We fit out response vans for police bomb squads. Our customers need a remote-controlled, tracked bomb disposal robot with an arm and gripper, so that nobody has to walk up to a suspect object.

1. We will take 40 a year. The maker is a precision machining and sheet-metal shop with two fitters. It can't carry casting tools or large moulds for this number.
2. Ready to run, it weighs no more than 45 kg, so that two people can lift it. It stows on 750 x 750 mm of van floor and drives through a 750 mm door opening.
3. It climbs and descends stairs with 180 mm risers and 280 mm goings, carrying its load. On level ground it drives at 0.75 m/s or more.
4. It lifts and holds 3 kg at full reach. It picks objects off the floor 500 mm ahead of its tracks, and takes one hanging 900 mm up. It also works to either side without turning the vehicle.
5. It grips anything up to 130 mm wide.
6. A stop control on the robot halts all motion. On a stop or a power failure, the robot holds its place, its posture and its load, on stairs too.
7. The operator sees the way ahead and the object in the grip, also in the dark.
8. It runs for 4 hours at a mean draw of 150 W from a 24 V battery on board, and recharges closed.
9. It lives in vehicles and works outdoors: IP65, -20 to 50 °C.
10. Its deck takes our customers' accessories on MIL-STD-1913 rails (21.2 mm wide, 5.25 mm cross slots at 10 mm pitch). The arm comes off on site with hand tools.
11. Tool leads with M8 ring ends connect near the gripper. Those terminals stay dead until both a person at the robot and the operator release them.

**Design reasoning**

**Stairs against van floor**

The stair's edges lie √(180² + 280²) = 333 mm apart, at 33°. To rest on two edges at all times, the robot needs at least 666 mm of track on the ground. A fixed track that long, with 84 mm of wheel, belt and cleat at each end, is 834 mm and doesn't stow on 750 mm.

So the main tracks are short, with 470 mm between axles, and four tracked flippers swing out from the axles. Laid in line with the belly run, they make about 910 mm of contact. Upright, they leave the robot 638 mm long.

| Choice | Taken | Loses, and why |
|---|---|---|
| Running gear | Short tracks, four flippers | Fixed long tracks: 834 mm or more |
| Flipper tracks' drive | From the main wheel, through a 32 mm hexagon | Four more motors in the flippers, with leads across turning joints |
| Arm | One 395 mm link and a long hand | Two links: another reducer and motor, about 0.5 kg, for reach that isn't asked for |
| Arm reducers | Strain wave sets, 160:1 | Planetary gearheads: 1° of play is 14 mm at 789 mm reach, and the usual solid shaft lets no cable through |

**What each axis must give**

I take 54 kg with the load: 530 N. On the stairs, slope and a rolling drag of 0.1 need 530 x (0.54 + 0.1 x 0.84) = 331 N at the belts' 73 mm radius. The stretched arm puts 3 kg at 789 mm, the link's 4.3 kg at 200 mm and the hand's 3.4 kg or so at 540 mm on the shoulder: 23.2 + 8.4 + 18.0 = 50 N m.

| Axis | Needs | Has, rated |
|---|---|---|
| Track, each side | 331 x 0.073 / 2 = 12 N m | 20 N m: 5.5 at the gearmotor, through 20:80 teeth |
| Flipper pair | Half the weight at 225 mm: 60 N m | 78 N m: 30 at the gearmotor, through 17:46 |
| Turret, across a 33° slope | 50 x sin 33° = 27 N m | 30 N m, 55 at peak |
| Shoulder | 50 N m | 75 N m, also the reducer's mean rating |
| Wrist pitch | 11.6 + 4.8 = 16 N m | 25 N m |
| Roll | 3 kg held 100 mm off axis: 3 N m | 8 N m |
| Grip | 30 N of weight | 88 N per jaw when nearly closed (7.5 N m / 85 mm) |

With a friction of 0.5 on two pads, 88 N holds 88 N of weight. At the shoulder and at the wrist, eight M5 screws on a 40 mm circle join the joint to its neighbour. At 7 kN each and a friction of 0.15, they carry 168 N m against the shoulder's 110 N m peak.

**Flippers that survive a knock**

A fall onto a flipper would break its gearhead, so the gear sits in a friction clutch: 3.8 kN x 2 faces x 34 mm x 0.36 = 93 N m. Breakaway may reach 118 N m, which is 44 N m at a gearhead that bears 45.

One 20 mm shaft joins each pair. In aluminium it saves about 1 kg over steel. If one flipper takes all 118 N m, the 15 mm square end sees about 170 MPa of torsion; 7075-T6 yields in shear at about 290 MPa. The notches at the square's root and the pin holes, and fatigue, have yet to be worked out. Aluminium would wear under bushes and seal lips, so these run on hardened sleeves.

**Keeping two tracks tight and square**

Each front axle sits in a carrier that an M8 screw in the nose draws forward. Slots give 5 mm of take-up and 10 mm of slack for fitting the belt. The carriers are drawn home against stops of equal thickness, which keeps the flipper shaft square. This needs belts in matched pairs.

**An arm with nothing hanging outside the link**

Turret, shoulder and wrist share one reducer size. A flat motor lies beside each and drives it by a 16:90 belt, 900:1 in all. That leaves the centre free for an axle with a 12 mm bore, through which power, CAN and video run. A slip ring feeds the grip motor, so the hand rolls endlessly. Two outside cables with plugs feed the arm at its base.

The gripper's worm turns both fingers. Its lead angle is 4.8°, below the 5.7° friction angle at 0.1, so it locks at rest. Shaken and greased, friction can fall to 0.05, or 2.9°, and the worm alone would let the load drop, so the grip motor has a brake too. Even with no friction at all, 15 N m at the fingers puts only 15 / 20 / 186 = 0.004 N m on this brake, which holds 0.02 N m. It costs two more ways in the slip ring, eight in all, and 24 mm of hand. So every driven axis has a power-off brake. The stop button opens a contactor, and the brakes close. On the stairs, each track's brake holds 1 x 7 x 4 = 28 N m against 530 x 0.54 x 0.073 / 2 = 10. The shoulder's holds 0.2 x 900 = 180 N m against 50, and the flippers hold up to their clutch's 93 against 60.

**Pieces for 40 robots a year**

At this number, milling and folding need only jigs. The one mould is for the jaw pads.

| Pieces | Material | Process and what it asks |
|---|---|---|
| Side plates | 6061-T6 | Milled; all seats bored in one set-up, skin 3 mm |
| Pan, deck, hood, hatch | 5052-H32, 2 mm | Laser-cut; all but the flat hatch folded, 3 mm inner radius |
| Main wheels | 6061-T6 | Turned, pocketed, hobbed |
| Flipper wheels, rollers | Acetal | Turned; wheels broached and hobbed |
| Skid rails | Acetal | Milled |
| Flipper plates | 7075-T6 | Milled, pocketed |
| Spindles, flipper hubs, joint hubs | 7075-T6 | Turned |
| Flipper shafts | 7075-T6 | Sawn from drawn bar, squared at both ends, ground |
| Spur gears | 42CrMo4 | Turned, hobbed, hardened |
| Shaft sleeves, seal races | Stainless 420 | Turned, hardened, ground |
| Link body, cover, caps, turret base | 6061-T6 | Milled |
| Palm, cranks, guide links, jaws | 7075-T6 | Milled |
| Jaw pads | EPDM | Moulded |
| Gaskets | Foam | Laser-cut, squeezed 30% |

Motors, reducers, bearings, belts, rails, drives, radio, cameras, lamps and battery are bought. So is the tool safety unit. It alone is wired to the M8 terminals, and shorts them together until its key is turned and the operator arms it.

**Assembly and service**

1. Fit carriers, motors and spindles to the side plates, and join these by bulkheads.
2. Thread the flipper shafts through their clutches.
3. Lower the frame into the pan with its electronics.
4. Add wheels and tracks, and build the flippers outward.
5. Close deck and hood, then clamp on the arm.
6. Drop in the battery and close the hatch.

The arm comes off after four clamp screws are slackened and two plugs pulled. The battery charges through a socket in the tail. Lifting it out means undoing 14 hatch screws and pulling its plug first, as its leads have no slack.

**Check against the brief**

| Target | Result | Verdict |
|---|---|---|
| 40 a year, no large tools | One small mould; whether two fitters can build 40 has to be worked out from fitting times | Met for tools, open for fitting |
| 45 kg | About 51 kg, estimated | Missed |
| 750 x 750 mm stowed, 750 mm door | 638 x 652 mm | Met |
| Stairs with load | Torque and contact suffice; balance unproven | Mass centre to be worked out, then to be tested |
| 0.75 m/s | 115 rpm x 0.46 m = 0.88 m/s | Met |
| 3 kg at full reach | 50 of 75 N m at the shoulder; against tipping over the front axle, the other 43 kg, centred near mid-length, give 43 x 9.81 x 0.235 = 99 N m | Met |
| Floor 500 mm ahead; 900 mm up | Over 570 mm; 900 mm up, still over 290 mm ahead of the tracks | Met |
| Both sides | Turret ±150°; for low work at the side, the front flippers must lie flat | Met |
| 130 mm grip | 150 mm | Met |
| Hold on stop or power loss | Brakes on every driven axis; the grip's holds 0.02 N m and needs 0.004 | Met; the grip to be tested under vibration |
| View in the dark | Camera and lighting on nose and hand, sent by radio; the operator's console isn't part of this design | Met at the robot |
| 4 h at 150 W | 24 V x 25 Ah = 600 Wh: 4.0 h, new and warm | Missed at -20 °C, and once aged |
| Recharges closed | Socket in the tail | Met |
| IP65 | Foam, lip seals, O-rings | To be tested |
| -20 to 50 °C | 100 W inside, over 0.7 m² at 10 W/m²K, adds 14 K: 64 °C in the shade | Missed: too hot for the battery, as lithium-ion cells usually end at 60 °C; the rest to be tested |
| Rails, arm removable | Two standard rails; 119 mm of each stays free behind the arm's clamps, though a plug and its cable overhang the right one | Met |
| Safe tool terminals | Separate unit with key | Met |

Some weak spots stay open:

- The gearhead has 1 N m in hand when the clutch breaks away, too little on an estimated friction. The clutch must be set lower, still above 78 N m, and its breakaway measured.
- The belly clears the road by only 27 mm. The buyer must be asked whether that suits their ground.
- Stretched tracks need thinner stops, which are changed with the deck and lamps off. How often must come from a running test.

The battery must give 600 Wh at -20 °C, even when aged, from cells rated above 64 °C by at least what full sun adds, which has to be measured. Its size has to be worked out from their data; it will weigh more, and the shoes and hatch, which the present pack fills, must grow with it.

The excess mass, 6 kg and what the battery gains, must come out of the chassis. Which track gearmotors, wheels and plates can be lighter has to be worked out, at some cost in torque or stiffness; the flippers' gearheads have none to give. Until then, the robot drives into the van up a ramp, as its two handles leave a third person no hold.

Neither this battery nor the lighter chassis is in the model below yet, and each holds up its release.

design.py (build123d, millimetres) builds the pieces and their assembly, and ends with product, the parts list, where each made piece names the folder of its shop programs. Its other words: bodies: what moves as one, the first standing still; joins: how the copies of a body hold; joints: a tree, each at 0 in the pose drawn; loops: pins that close a linkage; couples: gears, screws, belts and cables; rolls: how it runs on the floor; cables: drawn only; order: each copy with the way it comes from, and how far; show: about six seconds of the product at work; along: threaded on before the wire is fixed; yearly: how many are made in a year; spec: the ratings, loads, sizes and flows of such a product; drives: what moves each axis; tools: tool points with their payload; tolerances: datums, sizes and fits that matter, by piece. Part 1 of 5:

FILE: design.py
"""Tracked bomb disposal robot with four flippers and a five-axis arm. The nose points to -y; +x is the robot's left."""
import math
from collections import defaultdict
from contextlib import contextmanager
from functools import cache

from build123d import *


# ---------------------------------------------------------------- pose
FLIPPER_LEAN = {-1: 11.8, 1: 19.5}  # front, rear: behind upright
LINK_RISE, HAND_RISE, HAND_ROLL, GRIP_OPEN = 48.3, 5.2, 4, 64

# ---------------------------------------------------------------- threads and fits
PITCH = {2: 0.4, 3: 0.5, 4: 0.7, 5: 0.8, 6: 1, 8: 1.25}
CLEAR = {2: 2.4, 3: 3.4, 4: 4.5, 5: 5.5, 6: 6.6, 8: 9}
CLINCH = {3: (4.2, 6.3, 1.5), 4: (5.4, 7.9, 2)}  # self-clinching nuts: hole, body, height
SINK = 2.24  # ISO 10642 head, in diameters
PLAY, SLIP, LEAD = 0.04, 0.12, 0.5  # off a spigot; off flats; lead-in chamfer
EDGE_BREAK = 0.3  # cut edges of the outside are broken before coating: tumbled, or on long pieces chamfered on the mill or brushed
K6, TIGHT, TIGHT_POM = 0.01, 0.02, 0.09  # on a bearing's journal; off its seat in aluminium, and in acetal
G6 = 0.02  # play at a ring that slides into place
H6, H5 = 0.01, 0.005  # play at the registers that centre a wave generator, and on the turret's ground axle
BEARINGS = {6004: (20, 42, 12), 6802: (15, 24, 5), 6806: (30, 42, 7), 6807: (35, 47, 7), 6900: (10, 22, 6), 6907: (35, 55, 10), "RA5008": (50, 66, 8), "RA8008": (80, 96, 8)}

# ---------------------------------------------------------------- hull
HULL_X, SKIN_X, WEB_X, RIM_X, SCREW_X, RIM_T = 195, 192, 187, 170, 176, 3.5
NOSE, TAIL, BELLY, DECK_Z, HOOD_Z, BEVEL = -300, 290, 27, 157, 200, 22
SHEET, BEND_R = 2, 3
FLOOR, CEILING = BELLY + SHEET, DECK_Z - SHEET
SEAM_Z, SEAM_GAP, SEAM_BAR = 146.5, 0.6, (339, 24, 4)  # pan and hood are screwed to a bar behind their seam
SEAM_SCREWS = {sheet: [(x, y) for x in range(-150, 151, 75)] for sheet, y in (("pan", -7), ("hood", 7))}
NOSE_STUDS, NOSE_FOAM, NOSE_GAP = [(s * x, 123) for s in (-1, 1) for x in (46, 90, 134)], 6, 4.2  # a plate presses foam behind the nose's seam
TAIL_DOWN, VENT_X, CHARGE_X, EARTH_UP = 28, -100, -60, 15.5
PAN = [(TAIL, SEAM_Z - SEAM_GAP / 2), (TAIL, BELLY + BEVEL), (TAIL - BEVEL, BELLY), (NOSE + BEVEL, BELLY), (NOSE, BELLY + BEVEL), (NOSE, 134.5)]  # tail and belly
DECK = [(NOSE, 120), (NOSE, DECK_Z - BEVEL), (NOSE + BEVEL, DECK_Z), (90, DECK_Z)]
HOOD = [(78.7, 158.2), (107, HOOD_Z), (TAIL - 14, HOOD_Z), (TAIL, HOOD_Z - 14), (TAIL, SEAM_Z + SEAM_GAP / 2)]
PAN_SCREWS = {0: [57], 2: [88, 168, 280, 378, 458], 3: [15.5], 4: [44]}  # along each flat of the sheet
DECK_SCREWS = {1: [15.5], 2: [28, 118, 198]}
HOOD_SCREWS = {0: [35], 1: [30, 105], 3: [18]}
BULKHEAD_Y, BULKHEAD_T, BULKHEAD_Z, BULKHEAD_X = (-52, 68), 10, (36, 148), 55
BEAM_Y, BEAM_H, BEAM_W, BEAM_Z = (-268, -172), 25, 10, 145  # under both ends of the arm's clamps
BATTERY, BATTERY_Y, SHOE_FLOOR = (260, 72, 112), 11, 7
LEAD_X, LEAD_Z, LEAD_CLAMP_X, LEAD_CLAMP_W = BATTERY[0] / 2 + 8, 126, 74, 10  # the battery's leads are clamped behind the rear bulkhead
LEADS = {"minus": (8, 100, 131), "plus": (8, 110, 122), "charge": (5, 119, 114.5)}  # diameter, y in the clamp, z at the plug
LEAD_CLAMP_SCREWS, LEAD_CAP_SCREWS = [(0, 143), (0, 151)], [(0, 91.5), (0, 126)]
SHOE_SCREWS = [(120, -43), (120, 43)]
HATCH, FOAM_T, FOAM_GAP, TAPE_W = (368, 96), 2, 1.4, 3  # foam seals are squeezed by 30 %
HATCH_ENDS, HATCH_NUTS = [(x, y) for x in (-SCREW_X, SCREW_X) for y in (-33, 33)], [(x, y) for x in range(-120, 121, 60) for y in (-43, 43)]
HATCH_SCREWS = HATCH_ENDS + HATCH_NUTS
CAMERA_Z, BOSS_T, FACE_T = 107, 12, 4
CAMERA_SCREWS = [(x, y) for x in (-30, 30) for y in (-30, 30)]
BOSS_SCREWS, CAMERA_PEG = [(-31, 14), (31, 14), (-14, -31), (14, -31)], (0, -23)
LIGHT_X, LIGHT_Z, TENSION_X = 122, 87.5, 158
ANTENNA_AT, SWITCH_AT, STOP_AT = (-159, 258), (-140, 165), (-70, 215)
DISPLAY_X, DISPLAY_UP, HOOD_GLANDS, GLAND_UP = -158, 17, (-118, -85), 30
UNIT, UNIT_H = (100, 60), 30  # cases of drives, computer and radio
UNIT_AT = {"Radio": (-110, 107), "Track drive": (0, 107), "Computer": (110, 107), "Flipper drive": (-95, -180)}
UNIT_SCREWS = [(-42, -22), (42, 22), (-42, 22), (42, -22)]
CONTACTOR_AT, BREAKERS_AT, BASE_SCREWS = (110, -102), (50, -102), [(-16, 0), (16, 0)]
BOARD, BOARD_AT, BOARD_T, SPACER = (150, 76), (-60, -102), 1.6, 12
BOARD_HOLES = [(x, y) for x in (-70, 0, 70) for y in (-33, 33)]
BOARD_PLUGS = {"supply": (-62, 16), "gauge": (-52, 30), "radio": (-33, 30), "stop": (16, 30), "coil": (34, 30), "computer": (54, 30),
               "right lamp": (-36, -30), "left lamp": (-18, -30), "camera": (16, -30)}
RAIL_X, RAIL_Y, RAIL_W, RAIL_H, RAIL_EDGE, HANDLE_X, HANDLE_Y = 82, (-278, -40), 21.2, 9.5, 6.5, 153, -215
RAIL_SCREWS = (*BEAM_Y, BULKHEAD_Y[0])

# ---------------------------------------------------------------- running gear
AXLE_Y, AXLE_Z, FLIPPER = 235, 84, 225
WHEEL_MODULE, WHEEL_TEETH, WHEEL_W, GROOVE_W, ROLLER_D = 1.5, 92, 42, 16, 44
WHEEL_D, RIM_W = WHEEL_MODULE * (WHEEL_TEETH + 2), (WHEEL_W - GROOVE_W) / 2
BELT_T, CLEAT_H, TOOTH_H, GUIDE = 7.5, 6, 2.5, (12, 6)
TRACK_PITCH, TIP_R = 5, ROLLER_D / 2 + TOOTH_H
CORD_UP = WHEEL_TEETH * TRACK_PITCH / math.tau - WHEEL_D / 2  # a track bends about its cords, which lie on the wheels' pitch circle
MAIN_W, FLIPPER_W = 60, 56
SPINDLE_X, WHEEL_X, INNER_X, OUTER_X, PLATE_T = 165, 209, 264, 318, 8
SPINDLE_BC, WHEEL_BC, MOTOR_BC, MESH, TRACK_MESH = 60, 66, 40, 63, 75
TRACK_GEARS, FLIPPER_GEARS = (1.5, 20, 80), (2, 17, 46)  # module, pinion, gear
MOTOR_ANGLE, BRIDGE_X, BRIDGE_T = {-1: 0, 1: 90}, 122, 7  # flipper motors about their axles
SEAL_SCREWS, PORT_AT, PORT_SCREWS = [(0, -21), (0, 21)], (172, 129), [(-16, 0), (16, 0)]
BRIDGE_SCREWS = [(x, y) for x in (-12, 12) for y in (-32.5, 32.5)]
BUSH_D, BUSH_L, BUSH_X, CARRIER_X = 23, 15, 176, 186
TAKE_UP, SLACK = 5, 10  # the front axle slides forward to tension the main tracks and back to free them
CARRIER_TIP, CARRIER_LUG, STOP_SCREWS = -47, -57.5, [(-57, s * 20) for s in (-1, 1)]  # from the front axle: both carriers are drawn against equal stops
STOP_W, STOP_FOOT, STOP_LIP, STOP_EAR, STOP_GAP = 54, 4, 3, 30, 23  # a stop's ear backs the nose under the M8 screw, and the lug passes between its feet
CARRIER_SCREW, NUT_BAR, CARRIER_SEAL = (30, 38), (71, 12, 8), (20, 56)  # the seal's oval surrounds the spindle's slot at every setting
SHAFT_D, SHAFT_X, SHAFT_LEAD, SQUARE, SQUARE_L, PINS_AT = 20, 322, 1, 15, 24, (48, 60)
SQUARE_ROOT = 2  # radius where the square's flats end
SLEEVE_D, SLEEVE_L = 22, 22  # bushes and lips run on hardened sleeves, not on the shaft itself
SHAFT_SEAL, HUB_BUSH_D = (SLEEVE_D, 28, 4), 25
HEX, HEX_Z = 32, (23.8, 45.8)  # the hub's hexagon drives the flipper wheel
BLOCK_SCREWS = [(98, -13.5), (98, 13.5), (157, -10.5), (157, 10.5)]
POST_D, POST_SUNK, BLOCK_FLOAT = 10, 1.5, 0.1  # four posts, let into both plates, take the screws' clamp; the block floats on them
PLATE_GAP = OUTER_X - INNER_X - PLATE_T
PLATE_END, TIP_SLOT = 240, (192, 234)
FRAME_Y, FRAME_Z, FRAME_PITCH, CHEEK_T = 71.5, 55, 27, 6
FRAME_SCREWS = [(e * FRAME_Y + k * FRAME_PITCH / 2, FRAME_Z) for e in (-1, 1) for k in (-1, 1)]
SKID_SCREWS = [(-125, 31), (0, 31), (125, 31)]
ROLLER_Z = AXLE_Z + WHEEL_D / 2 - TOOTH_H - ROLLER_D / 2

# ---------------------------------------------------------------- arm
TURRET_Y, DRUM_D, SHOULDER_Z, LINK, LINK_D = -240, 112, 108, 395, 88  # heights from the deck
BASE_Z, TRAY_Z, DRUM_Z, PLATE_Z, BRACKET_Z, COVER_Z, BASE_BACK, DRUM_BACK = 9, 21, 53, 54, 62, 61, 178, 60
HOLLOW_D, HOLLOW_BORE = 15, 12  # the axles that lead the cables through the joints
WEB, TURRET_BELT, LINK_BELT, PULLEYS, BELT_SET = 5, 94, 65.7, (16, 90), 1.6  # 2GT belts, tensioned by sliding the motor
PULLEY_Z, PULLEY_W, SPIGOT = 6, 7.5, 1.3  # from the motor's face
RATIO, SPLINE_D, SPLINE_W, SPLINE_BC = 160, 85, 7, 79  # strain wave component set CSD-25, the same in all three joints
CUP_D, CUP_L, CUP_BOSS, CUP_BORE, CUP_BC, WAVE_W, WAVE_BC = 63, 17, 3, 20, 30, 6.3, 30
LINK_SEAT, TURRET_SEAT, CROSS_W, NOTCH = 28, 20.5, 8, 5  # seats of the circular splines; width of the cross roller bearings
GREASE_SEAL, GREASE_ROOM, SEAL_BACK = (40, 47, 4), (68, 1), 4.5  # a wall and a lip seal close each reducer behind its wave generator
PULLEY_HUB_D, RACE_W = 36, 5.3
SUMP_Z, SUMP_FLOOR, SUMP_PINS, AXLE_FOOT_D = 1, 3, [(-38, 0), (38, 0)], 30  # two dowels place the belt cover, and a seat in it the axle's foot
SLEW_Z, SLEW_BORE, RING_TOP, RING_FLATS, RING_SCREW_Z, TURRET_PILOT = 33, 108, 47.5, 97, 17.5, 82  # the turret's bearing and its clamp ring
AXLE_FOOT_Z, ENCODER_Z, ENCODER_T, ENCODER_NECK, TETHER, TETHER_H = 4.7, 49, 6.5, 2.5, 33, 10
OUTPUT_D, OUTPUT_BC, PILOT, ARM_MOTOR_BC, STOP_R = 54, 40, 22, 28, 45
OUTPUT_PIN = [(21, 0)]
RIM_SCREWS = [(47 * math.cos(math.radians(a)), 47 * math.sin(math.radians(a))) for a in range(60, 301, 60)]
SUMP_SCREWS = [(s * x, y) for s in (-1, 1) for x, y in ((30, -38), (50, 18))]
COVER_SCREWS = [(x, y) for x in (-50, 50) for y in (68, 170)]
FOOT_Y, FOOT_Z, FOOT_T, FOOT_SCREWS, CHEEK_SCREWS, CHEEK_Z = 19, 28, 8, (-14, 14), (-28, 28), 44
BASE_SOCKET, BASE_PLUG = (-20, 36), (152, 32)
CLAMP_L, CLAMP_Y, CLAMP_BOLTS, CLAMP_Z, JAW_T = 100, 12, (-32, 32), 15, 8
SLOPE = [(-14, 73), (42, 7)]  # of the shoulder bracket
BRACKET_X, BRACKET_W, BRACKET_SCREWS = -20, 70, [(x, y) for x in (-10, 18) for y in (-29.5, 29.5)]
BRACKET_FLOOR = 11.5  # the cable room opens under the lid only
SLOPE_SCREWS = [(x, y) for x in (-28, 28) for y in (-29, 29)]
LINK_X, LINK_T, WAIST_Z, WAIST_W, END_L, CAP_T, COLLAR_T = -28, 50, 20, 82, 90, 7, 6
SHELL_D, SHELL_H, SHELL_BEVEL, SHELL_SEAT = 84, 29, 17, 13
SHELL_SCREWS = [(22.5 + 70 * k, v) for k in range(6) for v in (-37, 37)] + [(LINK + 29, v) for v in (-25, 25)]
CAP_SIDE_SCREWS = [(u, v) for u in (32, 70) for v in (-38, 38)]
COLLAR_SCREWS = [(-32, 9), (32, 9)]
LUG_L, LUG_W, LUG_H, LUG_PLAY = 11, 8, 13.5, 0.2  # two lugs of each cap lie in notches of the link and take the collar's screws
SERVO_SCREWS, SERVO_U, SERVO_Y, TRAY_HOLE, LEAD_HOLE = [(-23, -14), (23, 14)], (150, 245), 148, (31, 118), (58, 28)
HAND_X, HAND_W, HAND_LOW, HAND_TOP, ROLL_V = 17, 74, -31, 43, 18
CASE_U, NECK_U, FRONT_U, PALM_U = 114, 160, 196, 229
LID_T, LID_SCREWS = 3, [(-34, 6), (10, 40), (10, -28), (90, 40), (90, -28), (108, 6)]
CASE_SCREWS = [(x, y) for x in (-28, 28) for y in (-41, 17)]
NECK_SCREWS = [(x, y) for x in (-29, 29) for y in (-24, -2)]
NECK_PINS = [(-30, -13), (30, -13)]
ROLL_GEARS, ROLL_MESH, SMALL_BC = (1, 20, 42), 31, 18.5
HAND_BOARD, HAND_BOARD_AT, HAND_BOARD_HOLES, HAND_SPACER = (66, 50), (63, 6), [(x, y) for x in (-29, 29) for y in (-21, 21)], 6
HAND_PLUGS = {"supply": (-28, -8), "bus": (-28, 7), "roll": (-15, 20), "grip": (15, -20), "video": (-2, -20), "tool": (-17, -20)}
SLIP_U, SLIP_D, SLIP_L, HOLDER_U, ROLL_KEY_FLOOR = 92, 12.5, 19, 89.5, 12.6
STAY_U, STAY_T, STAY_SCREWS = 85, 7, (-4, 4)
HOME_U, HOLDER_SCREWS = 93, (100, 123.5)  # the roll's home magnet passes a Hall switch on the hand board
BOX_U, BOX_TOP, BOX_W, EYE_V, LAMP_X, LENS_X = (15, 131), 84, 70, 65, -18, 13
BOX_FEET = [(u, x) for u in (35, 80) for x in (-20, 20)]
BOX_LID_SCREWS = [(u, x) for u in (20, 65, 112) for x in (-32, 32)]
BOX_FACE_SCREWS = [(x, v) for x in (-31, 31) for v in (48, 80)]
POST_U, POST_X, POINTER_U, BOX_GLAND = 100, 20, 92, (-18, 66)
KEY_U = 56
WORM_MODULE, WORM_D, WORM_TEETH, WORM_SPAN, WORM_WHEEL_W = 1.5, 18, 20, (24, 48), 12
THRUST_WASHER, WORM_PIN_Z, WORM_SLOT = (12.1, 24, 1.5), 2.5, 4.5  # the worm floats on a cross pin between two thrust faces
WORM_LEAD, WORM_HELIX = math.pi * WORM_MODULE, math.degrees(math.atan(WORM_MODULE / WORM_D))
CRANK_AT, GUIDE_AT, FINGER = ((WORM_D + WORM_MODULE * WORM_TEETH) / 2, 268), (8, 286), 85
DRIVE_PIN_R, DRIVE_PIN_HOLE = 7, 3.05  # the pins are tight in the crank and slip through the worm wheel
PALM_H, PALM_SLOT, PALM_WALL, GUIDE_Z, GUIDE_T, GRIP_U = 42, 29.4, 9, 9.5, 5, 394
CRANK_HUB_D, CRANK_FLOAT = 9, 0.1  # a hub on each side of a crank runs against the palm, and keeps the wheel's throat on the worm
PALM_SCREWS = [(x, y) for x in (-18, 18) for y in (-7, 7)]
GRIP_ANGLE = math.degrees(math.asin(GRIP_OPEN / 2 / FINGER))
WORM_TURN = -90 - WORM_TEETH * GRIP_ANGLE
BACKLASH = 0.08  # in modules

# ---------------------------------------------------------------- turned pieces: outside and bore as (diameter, up to z)
SPINDLE = [(70, 5), (50 - PLAY, 26.5), (40, 47), (35 - G6, 83), (33, 84.6), (35 - G6, 87)], [(42 - TIGHT, 12), (SHAFT_SEAL[1], 18), (26, 87)]
WHEEL_SPACER, ROLL_SPACER = ([(40, 16)], [(35.2, 16)]), ([(33.5, 22)], [(30.2, 22)])
MAIN_WHEEL = [(WHEEL_D, RIM_W), (127, RIM_W + GROOVE_W), (WHEEL_D, WHEEL_W)], [(55 - TIGHT, 13), (50, 29), (55 - TIGHT, WHEEL_W)]
FLIPPER_HUB = ([(55 - 2 * PLAY, 2.8), (76, 10.8), (39, 16.8), (35 + K6, HEX_Z[0]), (35 - SLIP, HEX_Z[1]), (30.3, 47.4), (HEX - 0.2, 49.3)],
               [(49, 5.5), (SLEEVE_D + 1, 30), (HUB_BUSH_D, 45.3), (SHAFT_SEAL[1], 49.3)])
SHAFT_SLEEVE = [(SLEEVE_D - PLAY, SLEEVE_L)], [(SHAFT_D, SLEEVE_L)]
FLIPPER_WHEEL = [(43, 2), (WHEEL_D, 2 + RIM_W), (127, 2 + RIM_W + GROOVE_W), (WHEEL_D, 2 + WHEEL_W)], [(HEX + 0.5, 21.9), (43, 25), (118, 2 + WHEEL_W)]
ROLLER = [(ROLLER_D, RIM_W), (33, RIM_W + GROOVE_W), (ROLLER_D, WHEEL_W)], [(22 - TIGHT_POM, 6), (19, WHEEL_W - 6), (22 - TIGHT_POM, WHEEL_W)]
FLIPPER_POST = [(POST_D - 2 * PLAY, PLATE_GAP + 2 * POST_SUNK)], [(5, PLATE_GAP + 2 * POST_SUNK)]
TIP_AXLE = [(10 + K6, 16), (12, 46), (10 + K6, 62)], []
ROLLER_AXLE = [(20, 12), (12, 14), (10 - G6, 56.3)], []
TRACK_GEAR = [(123, 11), (55 - 2 * PLAY, 13.8)], [(108, 7.5), (49, 13.8)]
TRACK_PINION = [(33, 10)], [(12, 10)]
LINING = (56, 80, 2)
FLIPPER_GEAR = [(96, 12)], [(LINING[0], 12)]
FLIPPER_PINION = [(38, 20), (24, 42), (SHAFT_D - PLAY, 57)], [(12, 41), (16.5, 57)]
CLUTCH_HUB = [(26, 6), (LINING[1], 11), (LINING[0] - PLAY, 26), (35 - PLAY, 33.5), (32.6, 36), (35, 43), (32, 67)], [(SHAFT_D, 67)]
FLIPPER_SHAFT = [(SQUARE - 0.5, 2.5), (SHAFT_D - PLAY, 2 * SHAFT_X - 2.5), (SQUARE - 0.5, 2 * SHAFT_X)], []
CLUTCH_FLATS, PRESSURE_Z, PRESSURE_T, SPRING_H = 30, 27, 4, 3.8
CLUTCH_SLIP = 92  # N m; it breaks away at 118 at most, which is 44 at the gearhead
BEZEL = [(48 - PLAY, 6)], [(39, 3), (42, 6)]
TURRET_DISC = ([(80 + K6, CROSS_W), (84, 15), (SLEW_BORE - 0.2, 16.2), (SLEW_BORE - 3.3, 18.9), (SLEW_BORE - 0.2, PLATE_Z - SLEW_Z), (TURRET_PILOT - PLAY, 23)],
               [(66, TURRET_SEAT + CUP_L - SLEW_Z), (CUP_BORE - TIGHT, 14.5), (23.4, ENCODER_Z - SLEW_Z), (74, 23)])
TURRET_AXLE = [(AXLE_FOOT_D - H5, 2.3), (18, 4), (HOLLOW_D - H5, ENCODER_Z + ENCODER_T - AXLE_FOOT_Z)], [(HOLLOW_BORE, ENCODER_Z + ENCODER_T - AXLE_FOOT_Z)]
JOINT_AXLE = [(HOLLOW_D + 2 * TIGHT, 14), (CUP_BORE - G6, 20), (18, 27.7), (HOLLOW_D + K6, 33), (HOLLOW_D - H5, 72.5)], [(HOLLOW_BORE, 72.5)]
BEARING_CARRIER = [(SPLINE_D - H6, LINK_SEAT - SPLINE_W)], [(66 + H6, CROSS_W), (61, 10.5), (72, LINK_SEAT - SPLINE_W)]
WAVE_GAP = {"Link": LINK_T - WEB + PULLEY_Z - LINK_SEAT, "Turret": TURRET_SEAT - TRAY_Z + PULLEY_Z}  # between wave generator and pulley
PULLEY_HUB = {name: ([(24 - PLAY, SPIGOT), (PULLEY_HUB_D - PLAY, SPIGOT + gap), (24 - PLAY, 2 * SPIGOT + gap)], [(21, 2 * SPIGOT + gap)]) for name, gap in WAVE_GAP.items()}
SEAL_RACE = [(GREASE_SEAL[0], RACE_W)], [(PULLEY_HUB_D, RACE_W)]
JOINT_HUB = [(PILOT - PLAY, 2), (OUTPUT_D - 0.2, 5), (OUTPUT_D - 3.3, 7.7), (OUTPUT_D - 0.2, 10), (50 + K6, 10 + CROSS_W)], [(HOLLOW_D, 10 + CROSS_W)]
CLAMP_DISC = [(OUTPUT_D, LINK_SEAT - CUP_L - CROSS_W)], [(CUP_BORE + 0.2, LINK_SEAT - CUP_L - CROSS_W)]
ROLL_SPINDLE = [(30 - PLAY, 26.4), (28.6, 28), (30 - PLAY, 40), (30 + K6, 76), (33, 77), (50, 80), (33, 101), (50, 109), (14 - PLAY, 111)], [(22.5, 104), (10, 111)]  # the first collar shields the bearing
ROLL_GEAR = [(44, 9), (33.5, 12)], [(30, 12)]
ROLL_PINION = [(22, 9), (15, 18)], [(8, 18)]
SLIP_HOLDER = [(28, 30.5), (22.4, 37.5)], [(SLIP_D + 0.1, 16), (18, 37.5)]
WORM = [(11.9, 8.1), (20, 12), (13, WORM_SPAN[0]), (WORM_D + 2 * WORM_MODULE, WORM_SPAN[1]), (13, 51), (5 - PLAY, 60)], [(6, 13)]
SPINDLE_U, ROLL_GEAR_U, ROLL_MOTOR_U, GRIP_MOTOR_U, WORM_U = 120, 148, 141, 224, 231.5
GRIP_PIN_Z = WORM_U + WORM_PIN_Z - GRIP_MOTOR_U

CUT, KEEP = Mode.SUBTRACT, Mode.INTERSECT
FLIP = Rot(180, 0, 0)


# ================================================================ sketching and features
@contextmanager
def layer(start, end, mode=Mode.ADD, plane=Plane.XY):
    """A sketch, extruded between two heights over its plane."""
    with BuildSketch(plane.offset(min(start, end))) as sketch:
        yield
    extrude(sketch.sketch, amount=abs(end - start), dir=plane.z_dir, mode=mode)


def disc(d, *centres, mode=Mode.ADD):
    with Locations(*(centres or [(0, 0)])):
        Circle(d / 2, mode=mode)


def slots(d, travel, *centres, turn=0, mode=Mode.ADD):
    with Locations(*centres):
        SlotCenterToCenter(travel, d, rotation=turn, mode=mode)


def hexagon(flats, mode=Mode.ADD):
    RegularPolygon(flats / 2, 6, major_radius=False, mode=mode)


def rect(x0, x1, y0, y1, r=0, mode=Mode.ADD):
    with Locations(((x0 + x1) / 2, (y0 + y1) / 2)):
        if r:
            RectangleRounded(abs(x1 - x0), abs(y1 - y0), r, mode=mode)
        else:
            Rectangle(abs(x1 - x0), abs(y1 - y0), mode=mode)


def poly(points, r=0, mode=Mode.ADD):
    points = list(points)
    if sum(a[0] * b[1] - a[1] * b[0] for a, b in zip(points, points[1:] + points[:1])) < 0:
        points.reverse()
    outline = Face(Wire.make_polygon(points))
    add(outline.fillet_2d(r, outline.vertices()) if r else outline, mode=mode)


def blend(r):
    """Rounds every sharp corner of the sketch."""
    def sharp(corner):
        ways = [e.tangent_at(k) for e in edges() for k in (0, 1) if (e.position_at(k) - Vector(corner)).length < 1e-4]
        return abs(ways[0].dot(ways[1])) < 0.999
    fillet([v for v in vertices() if sharp(v)], r)


def polar(r, angle):
    return r * math.cos(math.radians(angle)), r * math.sin(math.radians(angle))


def circle_of(d, count, start=0):
    return [polar(d / 2, start + 360 * k / count) for k in range(count)]


def both_sides(half):
    """An outline that is symmetric about x = 0, from its right half."""
    return half + [(-x, y) for x, y in reversed(half)]


def lobe(r1, r2, span, mode=Mode.ADD, turn=0):
    """Two circles, at the origin and span along x, with their tangents."""
    a = 90 - math.degrees(math.asin((r1 - r2) / span))
    (x1, y1), (x2, y2) = polar(r1, a), polar(r2, a)
    rim = [Edge.make_three_point_arc((x1, y1), (-r1, 0), (x1, -y1)), Edge.make_line((x1, -y1), (span + x2, -y2)),
           Edge.make_three_point_arc((span + x2, -y2), (span + r2, 0), (span + x2, y2)), Edge.make_line((span + x2, y2), (x1, y1))]
    add(Face(Wire(rim)).rotate(Axis.Z, turn), mode=mode)


def revolved(points, mode=Mode.ADD):
    with BuildSketch(Plane.XZ) as half:
        poly(points)
    revolve(half.sketch, Axis.Z, mode=mode)


def contour(steps, way=1, lead=LEAD):
    """(radius, z) along a stepped outside (way 1) or bore (-1), with a lead-in on each corner that looks toward an end."""
    points, z0, sizes = [], 0, [way * d for d, _ in steps]
    for k, (d, z1) in enumerate(steps):
        first, last = (all(way * d - other > 2.5 * lead for other in rest) and lead for rest in (sizes[:k], sizes[k + 1:]))
        points += [(d / 2 - way * lead, z0), (d / 2, z0 + lead)] if first else [(d / 2, z0)]
        points += [(d / 2, z1 - lead), (d / 2 - way * lead, z1)] if last else [(d / 2, z1)]
        z0 = z1
    return points


def turned(outside, bore, lead=LEAD):
    revolved(contour(outside, 1, lead) + (contour(bore, -1, lead)[::-1] or [(0, outside[-1][1]), (0, 0)]))


def tube(d, bore, start, end, mode=Mode.ADD, plane=Plane.XY):
    with layer(start, end, mode, plane):
        disc(d)
        if bore:
            disc(bore, mode=CUT)


def spots(points, height, plane=Plane.XY, under=False):
    """Places on a face, with z pointing out of it."""
    return [plane.location * Pos(x, y, height) * (FLIP if under else Pos()) for x, y in points]


@cache
def cutter(*profile):
    with BuildPart() as tool:
        revolved([(0, 0), *profile])
    return tool.part


def sink(places, *profile):
    tool = cutter(*profile)
    with Locations(*places):
        add(tool, mode=CUT)


def drill(places, d, depth):
    sink(places, (d / 2, 0), (d / 2, -depth), (0, -depth))


def seat(places, d, depth):
    sink(places, (d / 2 + LEAD, 0), (d / 2, -LEAD), (d / 2, -depth), (0, -depth))


def tap(places, d, grip):
    """Blind threads for screws that go in by grip."""
    thread, core = grip + 1.6 * PITCH[d], (d - PITCH[d]) / 2
    end = thread + 1.6 * PITCH[d]
    sink(places, (d / 2, 0), (d / 2, -thread), (core, -thread), (core, -end), (0, -end - core * math.tan(math.radians(20))))


def countersink(places, d, depth):
    head, r = SINK * d / 2, CLEAR[d] / 2
    sink(places, (head, 0), (r, r - head), (r, -depth), (0, -depth))


def counterbore(places, d, depth, above):
    """Clearance holes under the places, and room for cap heads above them."""
    drill([p * Pos(0, 0, above) for p in places], {2: 4.4, 3: 6.5, 4: 8, 5: 9.5}[d], above)
    drill(places, CLEAR[d], depth)


def bevel_top(size, axis=Axis.Z, end=-1):
    chamfer(faces().filter_by(axis).sort_by(axis)[end].outer_wire().edges(), size)


def gear_face(module, teeth, backlash=BACKLASH, addendum=1):
    """Involute teeth of 20 degrees, one of them on +x."""
    pitch, alpha = module * teeth / 2, math.radians(20)
    base, root, tip = pitch * math.cos(alpha), pitch - 1.25 * module, pitch + addendum * module

    def half(r):
        a = math.acos(min(base / r, 1))
        return math.degrees((math.pi / 2 - backlash) / teeth + math.tan(alpha) - alpha - math.tan(a) + a)

    low, rim = max(base, root), []
    for k in range(teeth):
        mid = 360 * k / teeth
        for side in (-1, 1):
            flank = [polar(r, mid + side * half(r)) for r in (low, (low + tip) / 2, tip)]
            rim.append(Edge.make_three_point_arc(*flank) if teeth < 70 else Edge.make_line(flank[0], flank[2]))
            if low > root:
                rim.append(Edge.make_line(polar(root, mid + side * half(low)), flank[0]))
        rim.append(Edge.make_line(polar(tip, mid - half(tip)), polar(tip, mid + half(tip))))
        rim.append(Edge.make_line(polar(root, mid + half(low)), polar(root, mid + 360 / teeth - half(low))))
    outline = Face(Wire.combine(rim)[0])
    return outline if outline.normal_at().Z > 0 else -outline


def cut_teeth(module, teeth, length):
    with layer(-1, length + 1, KEEP):
        add(gear_face(module, teeth))


KEYWAYS = {8: (2, 5), 12: (4, 7.8), 30: (4, 16.8)}  # bore: width, depth from the axis (DIN 6885)


def cut_keyway(bore, length):
    width, reach = KEYWAYS[bore]
    with layer(0, length, CUT):
        rect(0, reach, -width / 2, width / 2)


def inset(line, by):
    """The line of a sheet's outer face, moved inward."""
    ways = [(Vector(b) - Vector(a)).normalized() for a, b in zip(line, line[1:])]
    inward = [Vector(w.Y, -w.X) for w in ways]
    moved = [Vector(p) + (m + n) * (by / (1 + m.dot(n))) for p, m, n in zip(line, inward[:1] + inward, inward + inward[-1:])]
    return [(p.X, p.Y) for p in moved]


def bent_sheet(line):
    inner = inset(line, SHEET)
    with BuildSketch(Plane.YZ) as profile:
        with BuildLine():
            FilletPolyline(*line, radius=BEND_R + SHEET)
            FilletPolyline(*inner, radius=BEND_R)
            Line(line[0], inner[0])
            Line(line[-1], inner[-1])
        make_face()
    extrude(profile.sketch, amount=HULL_X, both=True)


def break_rim():
    """Breaks the cut edge all round the outside of a bent sheet."""
    bends = [f for f in faces().filter_by(GeomType.CYLINDER) if f.axis_of_rotation.is_parallel(Axis.X) and f.radius > BEND_R + SHEET / 2]
    folds = [e for f in bends for e in f.edges().filter_by(Axis.X)]
    flats = [f for f in faces().filter_by(GeomType.PLANE) if f.area > SHEET * f.outer_wire().length / 2 and any(e in folds for e in f.edges())]
    borders = [e for f in bends + flats for e in f.outer_wire().edges()]
    chamfer([e for e in borders if borders.count(e) == 1], EDGE_BREAK)


def on_sheet(line, flat, distances, xs=(-SCREW_X, SCREW_X), depth=0):
    a, b = Vector(0, *line[flat]), Vector(0, *line[flat + 1])
    way = (b - a).normalized()
    return [Plane(a + way * s + Vector(x, 0, 0), (1, 0, 0), (0, -way.Z, way.Y)).location * Pos(0, 0, -depth) for s in distances for x in xs]


def shifted(points, by, turn=0):
    c, s = polar(1, turn)
    return [(by[0] + c * x - s * y, by[1] + s * x + c * y) for x, y in points]


CENTRE = [(0, 0)]
SPINDLE_SCREWS, WHEEL_SCREWS, MOTOR_SCREWS = circle_of(SPINDLE_BC, 4, 45), circle_of(WHEEL_BC, 4, 45), circle_of(MOTOR_BC, 4, 45)
ENCODER_SCREWS, LIGHT_SCREWS, OUTPUT_SCREWS = circle_of(SPINDLE_BC, 2), circle_of(41, 3, 90), circle_of(OUTPUT_BC, 8, 22.5)
ARM_MOTOR_SCREWS = circle_of(ARM_MOTOR_BC, 4)  # one lies between the belt's runs and three outside them
ROLL_MOTOR_SCREWS, SMALL_SCREWS = circle_of(20, 2), circle_of(SMALL_BC, 2, 90)
SPLINE_SCREWS, CUP_SCREWS, WAVE_SCREWS = circle_of(SPLINE_BC, 12, 15), circle_of(CUP_BC, 8), circle_of(WAVE_BC, 4)
CAP_TIP_SCREWS = circle_of(SPLINE_BC, 6)[2:5]
CAP_SCREWS = CAP_SIDE_SCREWS + CAP_TIP_SCREWS
RING_SCREWS, KEEPER_SCREWS, AXLE_SCREWS = circle_of(102, 6, 30), circle_of(74, 8), circle_of(24, 2)
TRACK_MOTOR_AT = (AXLE_Y - TRACK_MESH, AXLE_Z)
CROSS_SCREWS = [(y, z) for y in BULKHEAD_Y for z in BULKHEAD_Z]
BEAM_SCREWS = [(y, BEAM_Z) for y in (*BEAM_Y, HANDLE_Y)]
WHEEL_HOLES = 98  # a key reaches the axle carriers' screws through them
CARRIER_SCREWS = [(i * CARRIER_SCREW[0], k * CARRIER_SCREW[1]) for i in (-1, 1) for k in (-1, 1)]
TAIL_SEAM = Plane((0, TAIL, SEAM_Z), (-1, 0, 0), (0, 1, 0))
FLOOR_UNITS = [p for at in UNIT_AT.values() for p in shifted(UNIT_SCREWS, at)] + shifted(BASE_SCREWS, CONTACTOR_AT) + shifted(BASE_SCREWS, BREAKERS_AT)
FLOOR_SHOES = [p for turn in (0, 180) for p in shifted(SHOE_SCREWS, (0, BATTERY_Y), turn)]
FLOOR_BULKHEADS = [(x, y) for x in (-BULKHEAD_X, BULKHEAD_X) for y in BULKHEAD_Y]
TOP_X = (-HANDLE_X, -RAIL_X, RAIL_X, HANDLE_X)


# ================================================================ hull
def hull_outline(by):
    hood, ceiling = inset(HOOD, by), DECK_Z - by
    (y0, z0), (y1, z1) = hood[:2]
    return inset(PAN, by)[1:-1] + inset(DECK, by)[1:-1] + [(y0 + (ceiling - z0) * (y1 - y0) / (z1 - z0), ceiling)] + hood[1:-1]


def side_plate(side):
    def face(points, x, inner=False):
        return spots(points, side * x, Plane.YZ, (side < 0) != inner)

    skin_screws = [at for line, screws in ((PAN, PAN_SCREWS), (DECK, DECK_SCREWS), (HOOD, HOOD_SCREWS))
                   for flat, along in screws.items() for at in on_sheet(line, flat, along, [side * SCREW_X], SHEET)]
    hatch_screws = spots([(x, BATTERY_Y + y) for x, y in HATCH_ENDS if x * side > 0], CEILING)
    front, rear = ((SLACK - TAKE_UP) / 2 - AXLE_Y, AXLE_Z), (AXLE_Y, AXLE_Z)
    pinion_at, = shifted([(MESH, 0)], rear, MOTOR_ANGLE[1])
    bridge_screws = shifted(BRIDGE_SCREWS, pinion_at, MOTOR_ANGLE[1])
    with BuildPart() as p:
        with layer(side * (RIM_X + TAPE_W), side * HULL_X, plane=Plane.YZ):
            poly(hull_outline(SHEET), 6.5)
        with layer(side * RIM_X, side * (RIM_X + TAPE_W), plane=Plane.YZ):  # rebate for the sealing tape, inboard of all screws
            poly(hull_outline(SHEET + FOAM_GAP), 3.2)
        with layer(side * RIM_X, side * SKIN_X, CUT, Plane.YZ):  # pocket, bosses and pads
            poly(hull_outline(SHEET + RIM_T))
            disc(14, *[((at * Pos(0, 0, -3)).position.Y, (at * Pos(0, 0, -3)).position.Z) for at in skin_screws + hatch_screws], *CROSS_SCREWS, BEAM_SCREWS[2], mode=CUT)
            for y0, y1 in ((NOSE, BEAM_Y[0] + 26), (BEAM_Y[1] - 7, BEAM_Y[1] + 20)):
                rect(y0, y1, BEAM_Z - 5, CEILING, mode=CUT)
            rect(NOSE, CARRIER_TIP - TAKE_UP - AXLE_Y, AXLE_Z - STOP_W / 2, AXLE_Z + STOP_W / 2, mode=CUT)
            blend(3.2)
            disc(72, rear, mode=CUT)
        with layer(side * WEB_X, side * SKIN_X, plane=Plane.YZ):
            disc(54, TRACK_MOTOR_AT)
            disc(14, *FRAME_SCREWS)
            disc(22, (0, ROLLER_Z))
        if side > 0:
            with layer(CARRIER_X, SKIN_X, plane=Plane.YZ):
                disc(12, *bridge_screws)
            with layer(BUSH_X, SKIN_X, plane=Plane.YZ):
                disc(BUSH_D + 8, pinion_at)
            seat(face([pinion_at], BUSH_X, True), BUSH_D, BUSH_L)
            countersink(face(bridge_screws, HULL_X), 5, HULL_X - CARRIER_X)
        with layer(side * SKIN_X, side * HULL_X, CUT, Plane.YZ):
            slots(40.1, TAKE_UP + SLACK, front)
        drill(face(shifted(CARRIER_SCREWS, (-AXLE_Y, AXLE_Z)), HULL_X), CLEAR[6], HULL_X - SKIN_X)
        tap(face(shifted(STOP_SCREWS, (-AXLE_Y, AXLE_Z)), RIM_X, True), 4, 6)
        drill(face([PORT_AT], HULL_X), 20, HULL_X - SKIN_X)
        drill(face(shifted(PORT_SCREWS, PORT_AT), HULL_X), 3, HULL_X - SKIN_X)
        seat(face([rear], RIM_X, True), 50, HULL_X - RIM_X)
        tap(face(shifted(SPINDLE_SCREWS, rear), RIM_X, True), 5, 11)
        seat(face([TRACK_MOTOR_AT], WEB_X, True), 32, 3)
        drill(face([TRACK_MOTOR_AT], HULL_X), 22, 5)
        countersink(face(shifted(MOTOR_SCREWS, TRACK_MOTOR_AT), HULL_X), 5, HULL_X - WEB_X)
        drill(face(shifted(SEAL_SCREWS, TRACK_MOTOR_AT), HULL_X), 3, HULL_X - WEB_X)
        drill(face(CROSS_SCREWS + BEAM_SCREWS, HULL_X), CLEAR[5], HULL_X - RIM_X)
        drill(face(FRAME_SCREWS, HULL_X), 6, HULL_X - WEB_X)
        drill(face([(0, ROLLER_Z)], HULL_X), CLEAR[6], HULL_X - WEB_X)
        tap(skin_screws + hatch_screws, 3, 6)
    return p.part


def make_left_side_plate():
    return side_plate(1)


def make_right_side_plate():
    return side_plate(-1)


def axle_carrier(with_motor):
    """Holds a front spindle against the inside of the side plate; the M8 screw in the nose draws it forward by the lug."""
    flange, back, lug = CARRIER_X - RIM_X, SKIN_X - RIM_X, TENSION_X - RIM_X
    tip, end = CARRIER_TIP, MESH + 22 if with_motor else 45
    with BuildPart() as p:
        with layer(flange, back):
            poly([(tip, -8), (-36, -45), (end, -45), (end, 45), (-36, 45), (tip, 8)])
            fillet([v for v in vertices() if v.X > 0], 7)
        with layer(flange, back, CUT):
            slots(CLEAR[6], TAKE_UP + SLACK, *shifted(CARRIER_SCREWS, ((TAKE_UP - SLACK) / 2, 0)))
        with layer(back - 1.5, back, CUT):
            SlotCenterToCenter(CARRIER_SEAL[0], CARRIER_SEAL[1] + 2.7)
            SlotCenterToCenter(CARRIER_SEAL[0], CARRIER_SEAL[1] - 2.7, mode=CUT)
        with layer(0, flange):
            rect(tip, 0, -8, 8)
            disc(70)
            fillet([v for v in vertices() if -40 < v.X < 0], 6.5)
            Rectangle(100, 2 * CARRIER_SCREW[1] - NUT_BAR[1] - 1, mode=KEEP)
        with layer(-8, 8, plane=Plane.XZ):
            poly([(-36, 0), (tip, 0), (tip, -0.5), (CARRIER_LUG, -0.5), (CARRIER_LUG, lug - 7), (-49, lug - 7), (-49, lug + 5), (-36, lug + 5)])
        seat(spots(CENTRE, 0, under=True), 50, back)
        tap(spots(SPINDLE_SCREWS, 0, under=True), 5, 11)
        drill(spots([(0, lug)], -49, Plane.YZ), 8, 10)
        if with_motor:
            with layer(BUSH_X - RIM_X, flange):
                disc(BUSH_D + 8, (MESH, 0))
            seat(spots([(MESH, 0)], BUSH_X - RIM_X, under=True), BUSH_D, SKIN_X - BUSH_X)
            countersink(spots(shifted(BRIDGE_SCREWS, (MESH, 0)), back), 5, back - flange)
    return p.part


def make_left_axle_carrier():
    return axle_carrier(True)


def make_right_axle_carrier():
    return axle_carrier(False)


def make_axle_stop():
    """Its ear lies between a carrier's lug and the nose, and leads the M8 screw's pull into the side plate, where two lips place it.
    Both ears are milled to one thickness under the lugs, which suits the pair of tracks, so the spindles stay in line."""
    nose, lug = NOSE + SHEET + AXLE_Y, TENSION_X - RIM_X
    with BuildPart() as p:
        with layer(-STOP_FOOT, 0):
            rect(nose, CARRIER_TIP, -STOP_W / 2, STOP_W / 2)
            disc(CLEAR[4], *STOP_SCREWS, mode=CUT)
        with layer(0, STOP_LIP):
            rect(CARRIER_TIP - TAKE_UP, CARRIER_TIP, -STOP_W / 2, STOP_W / 2)
        with layer(-STOP_FOOT, STOP_LIP, CUT):
            rect(CARRIER_LUG, 0, -STOP_GAP / 2, STOP_GAP / 2, 3.2)
        with layer(lug - 8, -STOP_FOOT):
            rect(nose, CARRIER_LUG, -STOP_EAR / 2, STOP_EAR / 2)
        drill(spots([(0, lug)], CARRIER_LUG, Plane.YZ), CLEAR[8], CARRIER_LUG - nose)
    return p.part


def make_nut_bar():  # clamps an axle carrier to the side plate
    with BuildPart() as p:
        Box(*NUT_BAR)
        drill(spots(circle_of(2 * CARRIER_SCREW[0], 2), NUT_BAR[2] / 2), 6, NUT_BAR[2])
    return p.part


def make_bulkhead():
    with BuildPart() as p:
        with layer(-BULKHEAD_T / 2, BULKHEAD_T / 2, plane=Plane.XZ):
            rect(-RIM_X, RIM_X, FLOOR, CEILING)
            rect(-50, 50, FLOOR + 6, CEILING - 10, 8, CUT)
            for s in (-1, 1):
                rect(s * 60, s * 162, FLOOR + 11, CEILING - 16, 8, CUT)
        for side in (-1, 1):
            tap(spots([(0, z) for z in BULKHEAD_Z], side * RIM_X, Plane.YZ, side < 0), 5, 10)
        tap(spots([(x, 0) for x in TOP_X], CEILING), 5, 11)
        tap(spots([(-BULKHEAD_X, 0), (BULKHEAD_X, 0)], FLOOR, under=True), 3, 6)
        drill(spots(shifted(LEAD_CLAMP_SCREWS, (LEAD_CLAMP_X, 0)), BULKHEAD_T / 2, Plane.XZ), CLEAR[3], BULKHEAD_T)
    return p.part


BEAM_MIDDLE, HANDLE_BLOCK_X = CEILING - BEAM_H / 2, HANDLE_X - 8


def make_deck_beam():
    with BuildPart() as p:
        Box(2 * RIM_X, BEAM_W, BEAM_H)
        for side in (-1, 1):
            tap(spots([(0, BEAM_Z - BEAM_MIDDLE)], side * RIM_X, Plane.YZ, side < 0), 5, 10)
            tap(spots([(side * RAIL_X, 0)], BEAM_H / 2), 5, 11)
            drill(spots([(side * x, 0) for x in (12, 36, 60, 104, 124, 144)], BEAM_W / 2, Plane.XZ), 13, BEAM_W)
    return p.part


def make_handle_block():
    with BuildPart() as p:
        with layer(HANDLE_BLOCK_X, RIM_X, plane=Plane.YZ):
            Rectangle(BEAM_W, BEAM_H)
        tap(spots([(0, BEAM_Z - BEAM_MIDDLE)], RIM_X, Plane.YZ), 5, 10)
        tap(spots([(HANDLE_X, 0)], BEAM_H / 2), 5, 11)
    return p.part

def make_pan():
    with BuildPart() as p:
        bent_sheet(PAN)
        with layer(-NOSE - SHEET, -NOSE, CUT, Plane.XZ):
            for s in (-1, 1):
                poly([(s * 138.5, 140), (s * 138.5, 131.8), (s * 148.7, 119.5), (s * 200, 119.5), (s * 200, 140)])
                disc(20.5, (s * LIGHT_X, LIGHT_Z))
                disc(CLINCH[3][0], *shifted(LIGHT_SCREWS, (s * LIGHT_X, LIGHT_Z)))
                disc(CLEAR[8], (s * TENSION_X, AXLE_Z))
            disc(39, (0, CAMERA_Z))
            disc(CLINCH[4][0], *shifted(BOSS_SCREWS, (0, CAMERA_Z)))
        break_rim()
        drill(spots(NOSE_STUDS, -NOSE, Plane.XZ), 3, SHEET)
        drill(on_sheet(PAN, 0, [TAIL_DOWN], [VENT_X, CHARGE_X]), 12.5, SHEET)
        countersink(spots(SEAM_SCREWS["pan"], 0, TAIL_SEAM) + on_sheet(PAN, 3, [EARTH_UP], [0]), 3, SHEET)
        countersink([at for flat, along in PAN_SCREWS.items() for at in on_sheet(PAN, flat, along)], 3, SHEET)
        countersink(spots(FLOOR_UNITS + FLOOR_SHOES + FLOOR_BULKHEADS + shifted(BOARD_HOLES, BOARD_AT), BELLY, under=True), 3, SHEET)
    return p.part


def make_deck():
    with BuildPart() as p:
        bent_sheet(DECK)
        with layer(-30, 5, CUT, Plane(on_sheet(DECK, 1, [3], [0])[0])):  # only two corner tabs fold down over the nose
            rect(-139, 139, -30, 0)
        with layer(-NOSE - SHEET, -NOSE, CUT, Plane.XZ):
            poly(both_sides([(149, 120), (139, 132)]))
        with layer(CEILING, DECK_Z, CUT):
            rect(-BATTERY[0] / 2 - 18, BATTERY[0] / 2 + 18, BATTERY_Y - 38, BATTERY_Y + 38, 4)
            for s in (-1, 1):
                rect(s * (RIM_X - 0.5), s * 200, 75, 100)
            disc(CLEAR[5], *[(x, y) for x in TOP_X for y in (*BULKHEAD_Y, *(BEAM_Y if abs(x) == RAIL_X else [HANDLE_Y]))])
            disc(CLINCH[3][0], *shifted(HATCH_NUTS, (0, BATTERY_Y)))
        break_rim()
        countersink([at for flat, along in DECK_SCREWS.items() for at in on_sheet(DECK, flat, along)], 3, SHEET)
        drill(spots(shifted(HATCH_SCREWS, (0, BATTERY_Y)), DECK_Z), CLEAR[3], SHEET)
    return p.part


def make_hood():
    with BuildPart() as p:
        bent_sheet(HOOD)
        break_rim()
        countersink([at for flat, along in HOOD_SCREWS.items() for at in on_sheet(HOOD, flat, along)], 3, SHEET)
        countersink(spots(SEAM_SCREWS["hood"], 0, TAIL_SEAM), 3, SHEET)
        drill(spots([SWITCH_AT, STOP_AT], HOOD_Z), 22.3, SHEET)  # IEC 60947 panel holes
        drill(spots([ANTENNA_AT], HOOD_Z), 12.5, SHEET)
        drill(on_sheet(HOOD, 0, [DISPLAY_UP], [DISPLAY_X]), 12.5, SHEET)
        drill(on_sheet(HOOD, 0, [GLAND_UP], HOOD_GLANDS), 12.5, SHEET)
    return p.part


def make_hatch():
    with BuildPart() as p:
        with layer(0, 2):
            RectangleRounded(*HATCH, 6)
            disc(CLEAR[3], *HATCH_SCREWS, mode=CUT)
        bevel_top(EDGE_BREAK)
    return p.part


def make_hatch_gasket():
    with BuildPart() as p:
        with layer(0, FOAM_T):
            RectangleRounded(*HATCH, 6)
            RectangleRounded(BATTERY[0] + 36, 76, 4, mode=CUT)
            disc(CLEAR[3], *HATCH_SCREWS, mode=CUT)
    return p.part


def nose_strip(thickness, hole):
    with BuildPart() as p:
        with layer(0, thickness):
            poly(both_sides([(36, 128), (40, 115), (RIM_X - 0.2, 115), (RIM_X - 0.2, 136.3), (139, 136.3), (136, 137)]))
            disc(hole, *NOSE_STUDS, mode=CUT)
    return p.part


def make_nose_seal():
    return nose_strip(NOSE_FOAM, CLEAR[4])


def make_nose_seal_plate():
    return nose_strip(SHEET, CLEAR[3])


def make_seam_bar():
    with BuildPart() as p:
        Box(*SEAM_BAR)
        drill(spots(SEAM_SCREWS["pan"] + SEAM_SCREWS["hood"], SEAM_BAR[2] / 2), 3, SEAM_BAR[2])
    return p.part


def make_seam_gasket():
    with BuildPart() as p:
        with layer(0, FOAM_T):
            Rectangle(2 * RIM_X, SEAM_BAR[1])
            disc(CLEAR[3], *SEAM_SCREWS["pan"], *SEAM_SCREWS["hood"], mode=CUT)
    return p.part


def make_battery_pad():
    with BuildPart() as p:
        with layer(0, 15):
            RectangleRounded(180, 50, 5)
    return p.part


def make_battery_shoe():
    end, half = BATTERY[0] / 2 + 0.3, BATTERY[1] / 2 + 0.3
    with BuildPart() as p:
        with layer(0, 24):
            rect(end - 25, end + 6, -49, 49, 4)
        with layer(SHOE_FLOOR, 24, CUT):
            rect(0, end, -half, half, 5.5)
        tap(spots(SHOE_SCREWS, 0, under=True), 3, 6)
    return p.part


def lead_jaw(outline):
    with layer(-LEAD_CLAMP_W / 2, LEAD_CLAMP_W / 2, plane=Plane.YZ):
        poly(outline, 2.2)
        for d, y, _ in LEADS.values():
            disc(d - 0.2, (y, LEAD_Z), mode=CUT)


def make_lead_clamp():
    root = BULKHEAD_Y[1] + BULKHEAD_T / 2
    with BuildPart() as p:
        lead_jaw([(root, LEAD_Z - 9), (131, LEAD_Z - 9), (131, LEAD_Z), (root + 11, LEAD_Z), (root + 11, CEILING - 0.3), (root, CEILING - 0.3)])
        drill(spots(LEAD_CLAMP_SCREWS, -root, Plane.XZ), 3, 11)
        drill(spots(LEAD_CAP_SCREWS, LEAD_Z), 3, 9)
    return p.part


def make_lead_clamp_cap():
    with BuildPart() as p:
        lead_jaw([(86.5, LEAD_Z), (131, LEAD_Z), (131, LEAD_Z + 8), (86.5, LEAD_Z + 8)])
        drill(spots(LEAD_CAP_SCREWS, LEAD_Z + 8), CLEAR[3], 8)
    return p.part


def make_camera_boss():
    knee = DECK_Z - BEVEL - CAMERA_Z
    with BuildPart() as p:
        with layer(-52, 52, plane=Plane.YZ):
            poly([(-45, 0), (knee, 0), (knee + 19, -19), (knee + 20, -19), (knee + 20, BOSS_T), (-45, BOSS_T)])
        bevel_top(2)
        drill(spots(CENTRE, BOSS_T), 39, BOSS_T)
        drill(spots(CENTRE, BOSS_T), 54, 3)
        drill(spots([CAMERA_PEG], BOSS_T - 3), 2.5, 3)
        tap(spots(CAMERA_SCREWS, BOSS_T), 4, 6)
        counterbore(spots(BOSS_SCREWS, BOSS_T - 4.5), 4, BOSS_T - 4.5, 4.5)
    return p.part


def make_camera_plate():
    with BuildPart() as p:
        with layer(0, FACE_T):
            RectangleRounded(75, 75, 8)
        seat(spots(CENTRE, FACE_T), 48, FACE_T)
        drill(spots(CAMERA_SCREWS, FACE_T), CLEAR[4], FACE_T)
    return p.part


def make_camera_bezel():
    with BuildPart() as p:
        turned(*BEZEL)
    return p.part


def make_light_plate():
    with BuildPart() as p:
        with layer(0, FACE_T):
            RectangleRounded(50, 48, 6)
            disc(20.2, mode=CUT)
            disc(CLEAR[3], *LIGHT_SCREWS, mode=CUT)
        tube(25, 0, 0, 2, CUT)
    return p.part


def make_motor_plate():
    with BuildPart() as p:
        with layer(0, 2):
            RectangleRounded(48, 51, 4)
            disc(17, mode=CUT)
            disc(CLEAR[3], *SEAL_SCREWS, mode=CUT)
    return p.part


def make_port_cover():
    with BuildPart() as p:
        with layer(0, 2):
            RectangleRounded(44, 28, 4)
            disc(CLEAR[3], *PORT_SCREWS, mode=CUT)
    return p.part


# ================================================================ running gear
def make_spindle():
    with BuildPart() as p:
        turned(*SPINDLE)
        drill(spots(SPINDLE_SCREWS, 5), CLEAR[5], 5)
        drill(spots(ENCODER_SCREWS, 5), 3, 5)
    return p.part


def make_main_wheel():
    with BuildPart() as p:
        turned(*MAIN_WHEEL)
        for d, depth in ((128, 10), (121, 19)):
            for start in (0, WHEEL_W - depth):
                with layer(start, start + depth, CUT):
                    disc(d)
                    disc(64, mode=CUT)
                    disc(11, *WHEEL_SCREWS, mode=CUT)
                    blend(8.5)
        drill(spots(circle_of(WHEEL_HOLES, 12), WHEEL_W), 13, WHEEL_W)
        tap(spots(WHEEL_SCREWS, WHEEL_W) + spots(WHEEL_SCREWS, 0, under=True), 5, 9)
        cut_teeth(WHEEL_MODULE, WHEEL_TEETH, WHEEL_W)
    return p.part


def make_wheel_spacer():
    with BuildPart() as p:
        turned(*WHEEL_SPACER, 0.3)
    return p.part


def make_flipper_wheel():
    with BuildPart() as p:
        turned(*FLIPPER_WHEEL)
        tube(118, 54, 0, 19, CUT)
        drill(spots(circle_of(86, 6, 30), WHEEL_W), 22, WHEEL_W)
        with layer(0, WHEEL_W, CUT):
            hexagon(HEX + SLIP)
        cut_teeth(WHEEL_MODULE, WHEEL_TEETH, WHEEL_W + 2)
    return p.part


def make_flipper_hub():
    with BuildPart() as p:
        turned(*FLIPPER_HUB)
        countersink(spots(WHEEL_SCREWS, 10.8), 5, 8)
        with layer(*HEX_Z, CUT):
            disc(40)
            hexagon(HEX, CUT)
    return p.part


def make_track_gear():
    with BuildPart() as p:
        turned(*TRACK_GEAR)
        countersink(spots(WHEEL_SCREWS, TRACK_GEAR[1][0][1], under=True), 5, 11)
        drill(spots(circle_of(92, 16, 11.25), 11), 14, 11)
        cut_teeth(TRACK_GEARS[0], TRACK_GEARS[2], 14)
    return p.part


def keyed_gear(blank, module, teeth):
    with BuildPart() as p:
        turned(*blank)
        cut_keyway(*blank[1][0])
        cut_teeth(module, teeth, blank[0][-1][1])
    return p.part


def make_track_pinion():
    return keyed_gear(TRACK_PINION, *TRACK_GEARS[:2])


def make_flipper_pinion():  # its journal runs in a bush and shares the tooth load with the motor's bearing
    return keyed_gear(FLIPPER_PINION, *FLIPPER_GEARS[:2])


def make_flipper_gear():  # clamped between the clutch's linings
    with BuildPart() as p:
        turned(*FLIPPER_GEAR)
        cut_teeth(FLIPPER_GEARS[0], FLIPPER_GEARS[2], 12)
    return p.part


def make_clutch_hub():  # M35 x 1.5 for the nut, two flats for the pressure plate
    with BuildPart() as p:
        turned(*CLUTCH_HUB)
        with layer(CLUTCH_HUB[0][2][1], CLUTCH_HUB[0][-1][1], CUT):
            for s in (-1, 1):
                rect(-20, 20, s * (CLUTCH_FLATS - 0.3) / 2, s * 20)
        drill(spots([(0, z) for z in PINS_AT], 20, Plane.YZ), 6, 40)
    return p.part


def make_pressure_plate():
    with BuildPart() as p:
        with layer(0, PRESSURE_T):
            disc(LINING[1])
        with layer(0, PRESSURE_T, CUT):
            disc(35.5)
            Rectangle(40, CLUTCH_FLATS, mode=KEEP)
    return p.part


def make_flipper_shaft():
    with BuildPart() as p:
        turned(*FLIPPER_SHAFT, SHAFT_LEAD)
        for plane in (Plane.XZ, Plane.YZ):
            with layer(-SHAFT_D, SHAFT_D, CUT, plane), Locations((0, 0), (0, 2 * SHAFT_X)):
                for s in (-1, 1):
                    rect(s * (SQUARE / 2 - PLAY), s * SHAFT_D, -SQUARE_L - SQUARE_ROOT, SQUARE_L + SQUARE_ROOT, SQUARE_ROOT)
        tap(spots(CENTRE, 2 * SHAFT_X) + spots(CENTRE, 0, under=True), 5, 12)
        drill(spots([(0, SHAFT_X + SPINDLE_X - z) for z in PINS_AT], SHAFT_D, Plane.YZ), 6, 2 * SHAFT_D)
    return p.part


def make_shaft_sleeve():
    with BuildPart() as p:
        turned(*SHAFT_SLEEVE, 0.3)
    return p.part


def make_motor_bridge():
    height = CARRIER_X - BRIDGE_X
    with BuildPart() as p:
        with layer(-22, 22, plane=Plane.YZ):
            rect(-38, 38, 0, height)
            rect(-27, 27, BRIDGE_T, 2 * height, 6.5, CUT)
        seat(spots(CENTRE, 0, under=True), 32, BRIDGE_T)
        drill(spots(MOTOR_SCREWS, BRIDGE_T), CLEAR[5], BRIDGE_T)
        tap(spots(BRIDGE_SCREWS, height), 5, 10)
    return p.part


def round_loop(r1, r2, span, count, phase=0):
    """Evenly spaced places round two wheels, from the back of the first; x points outward."""
    a = 90 - math.degrees(math.asin((r1 - r2) / span))
    back, run, tip = math.radians(180 - a) * r1, span * math.sin(math.radians(a)), math.radians(a) * r2
    half, places = back + run + tip, []
    for k in range(count):
        s = 2 * half * (k + phase) / count
        side, s = (1, s) if s <= half else (-1, 2 * half - s)
        if s < back + run:
            angle = max(a, 180 - math.degrees(s / r1))
            (x, y), = shifted([(r1, -max(s - back, 0))], (0, 0), angle)
        else:
            angle = math.degrees((half - s) / r2)
            (x, y), = shifted([(r2, 0)], (span, 0), angle)
        places.append(((x, side * y), side * angle))
    return places
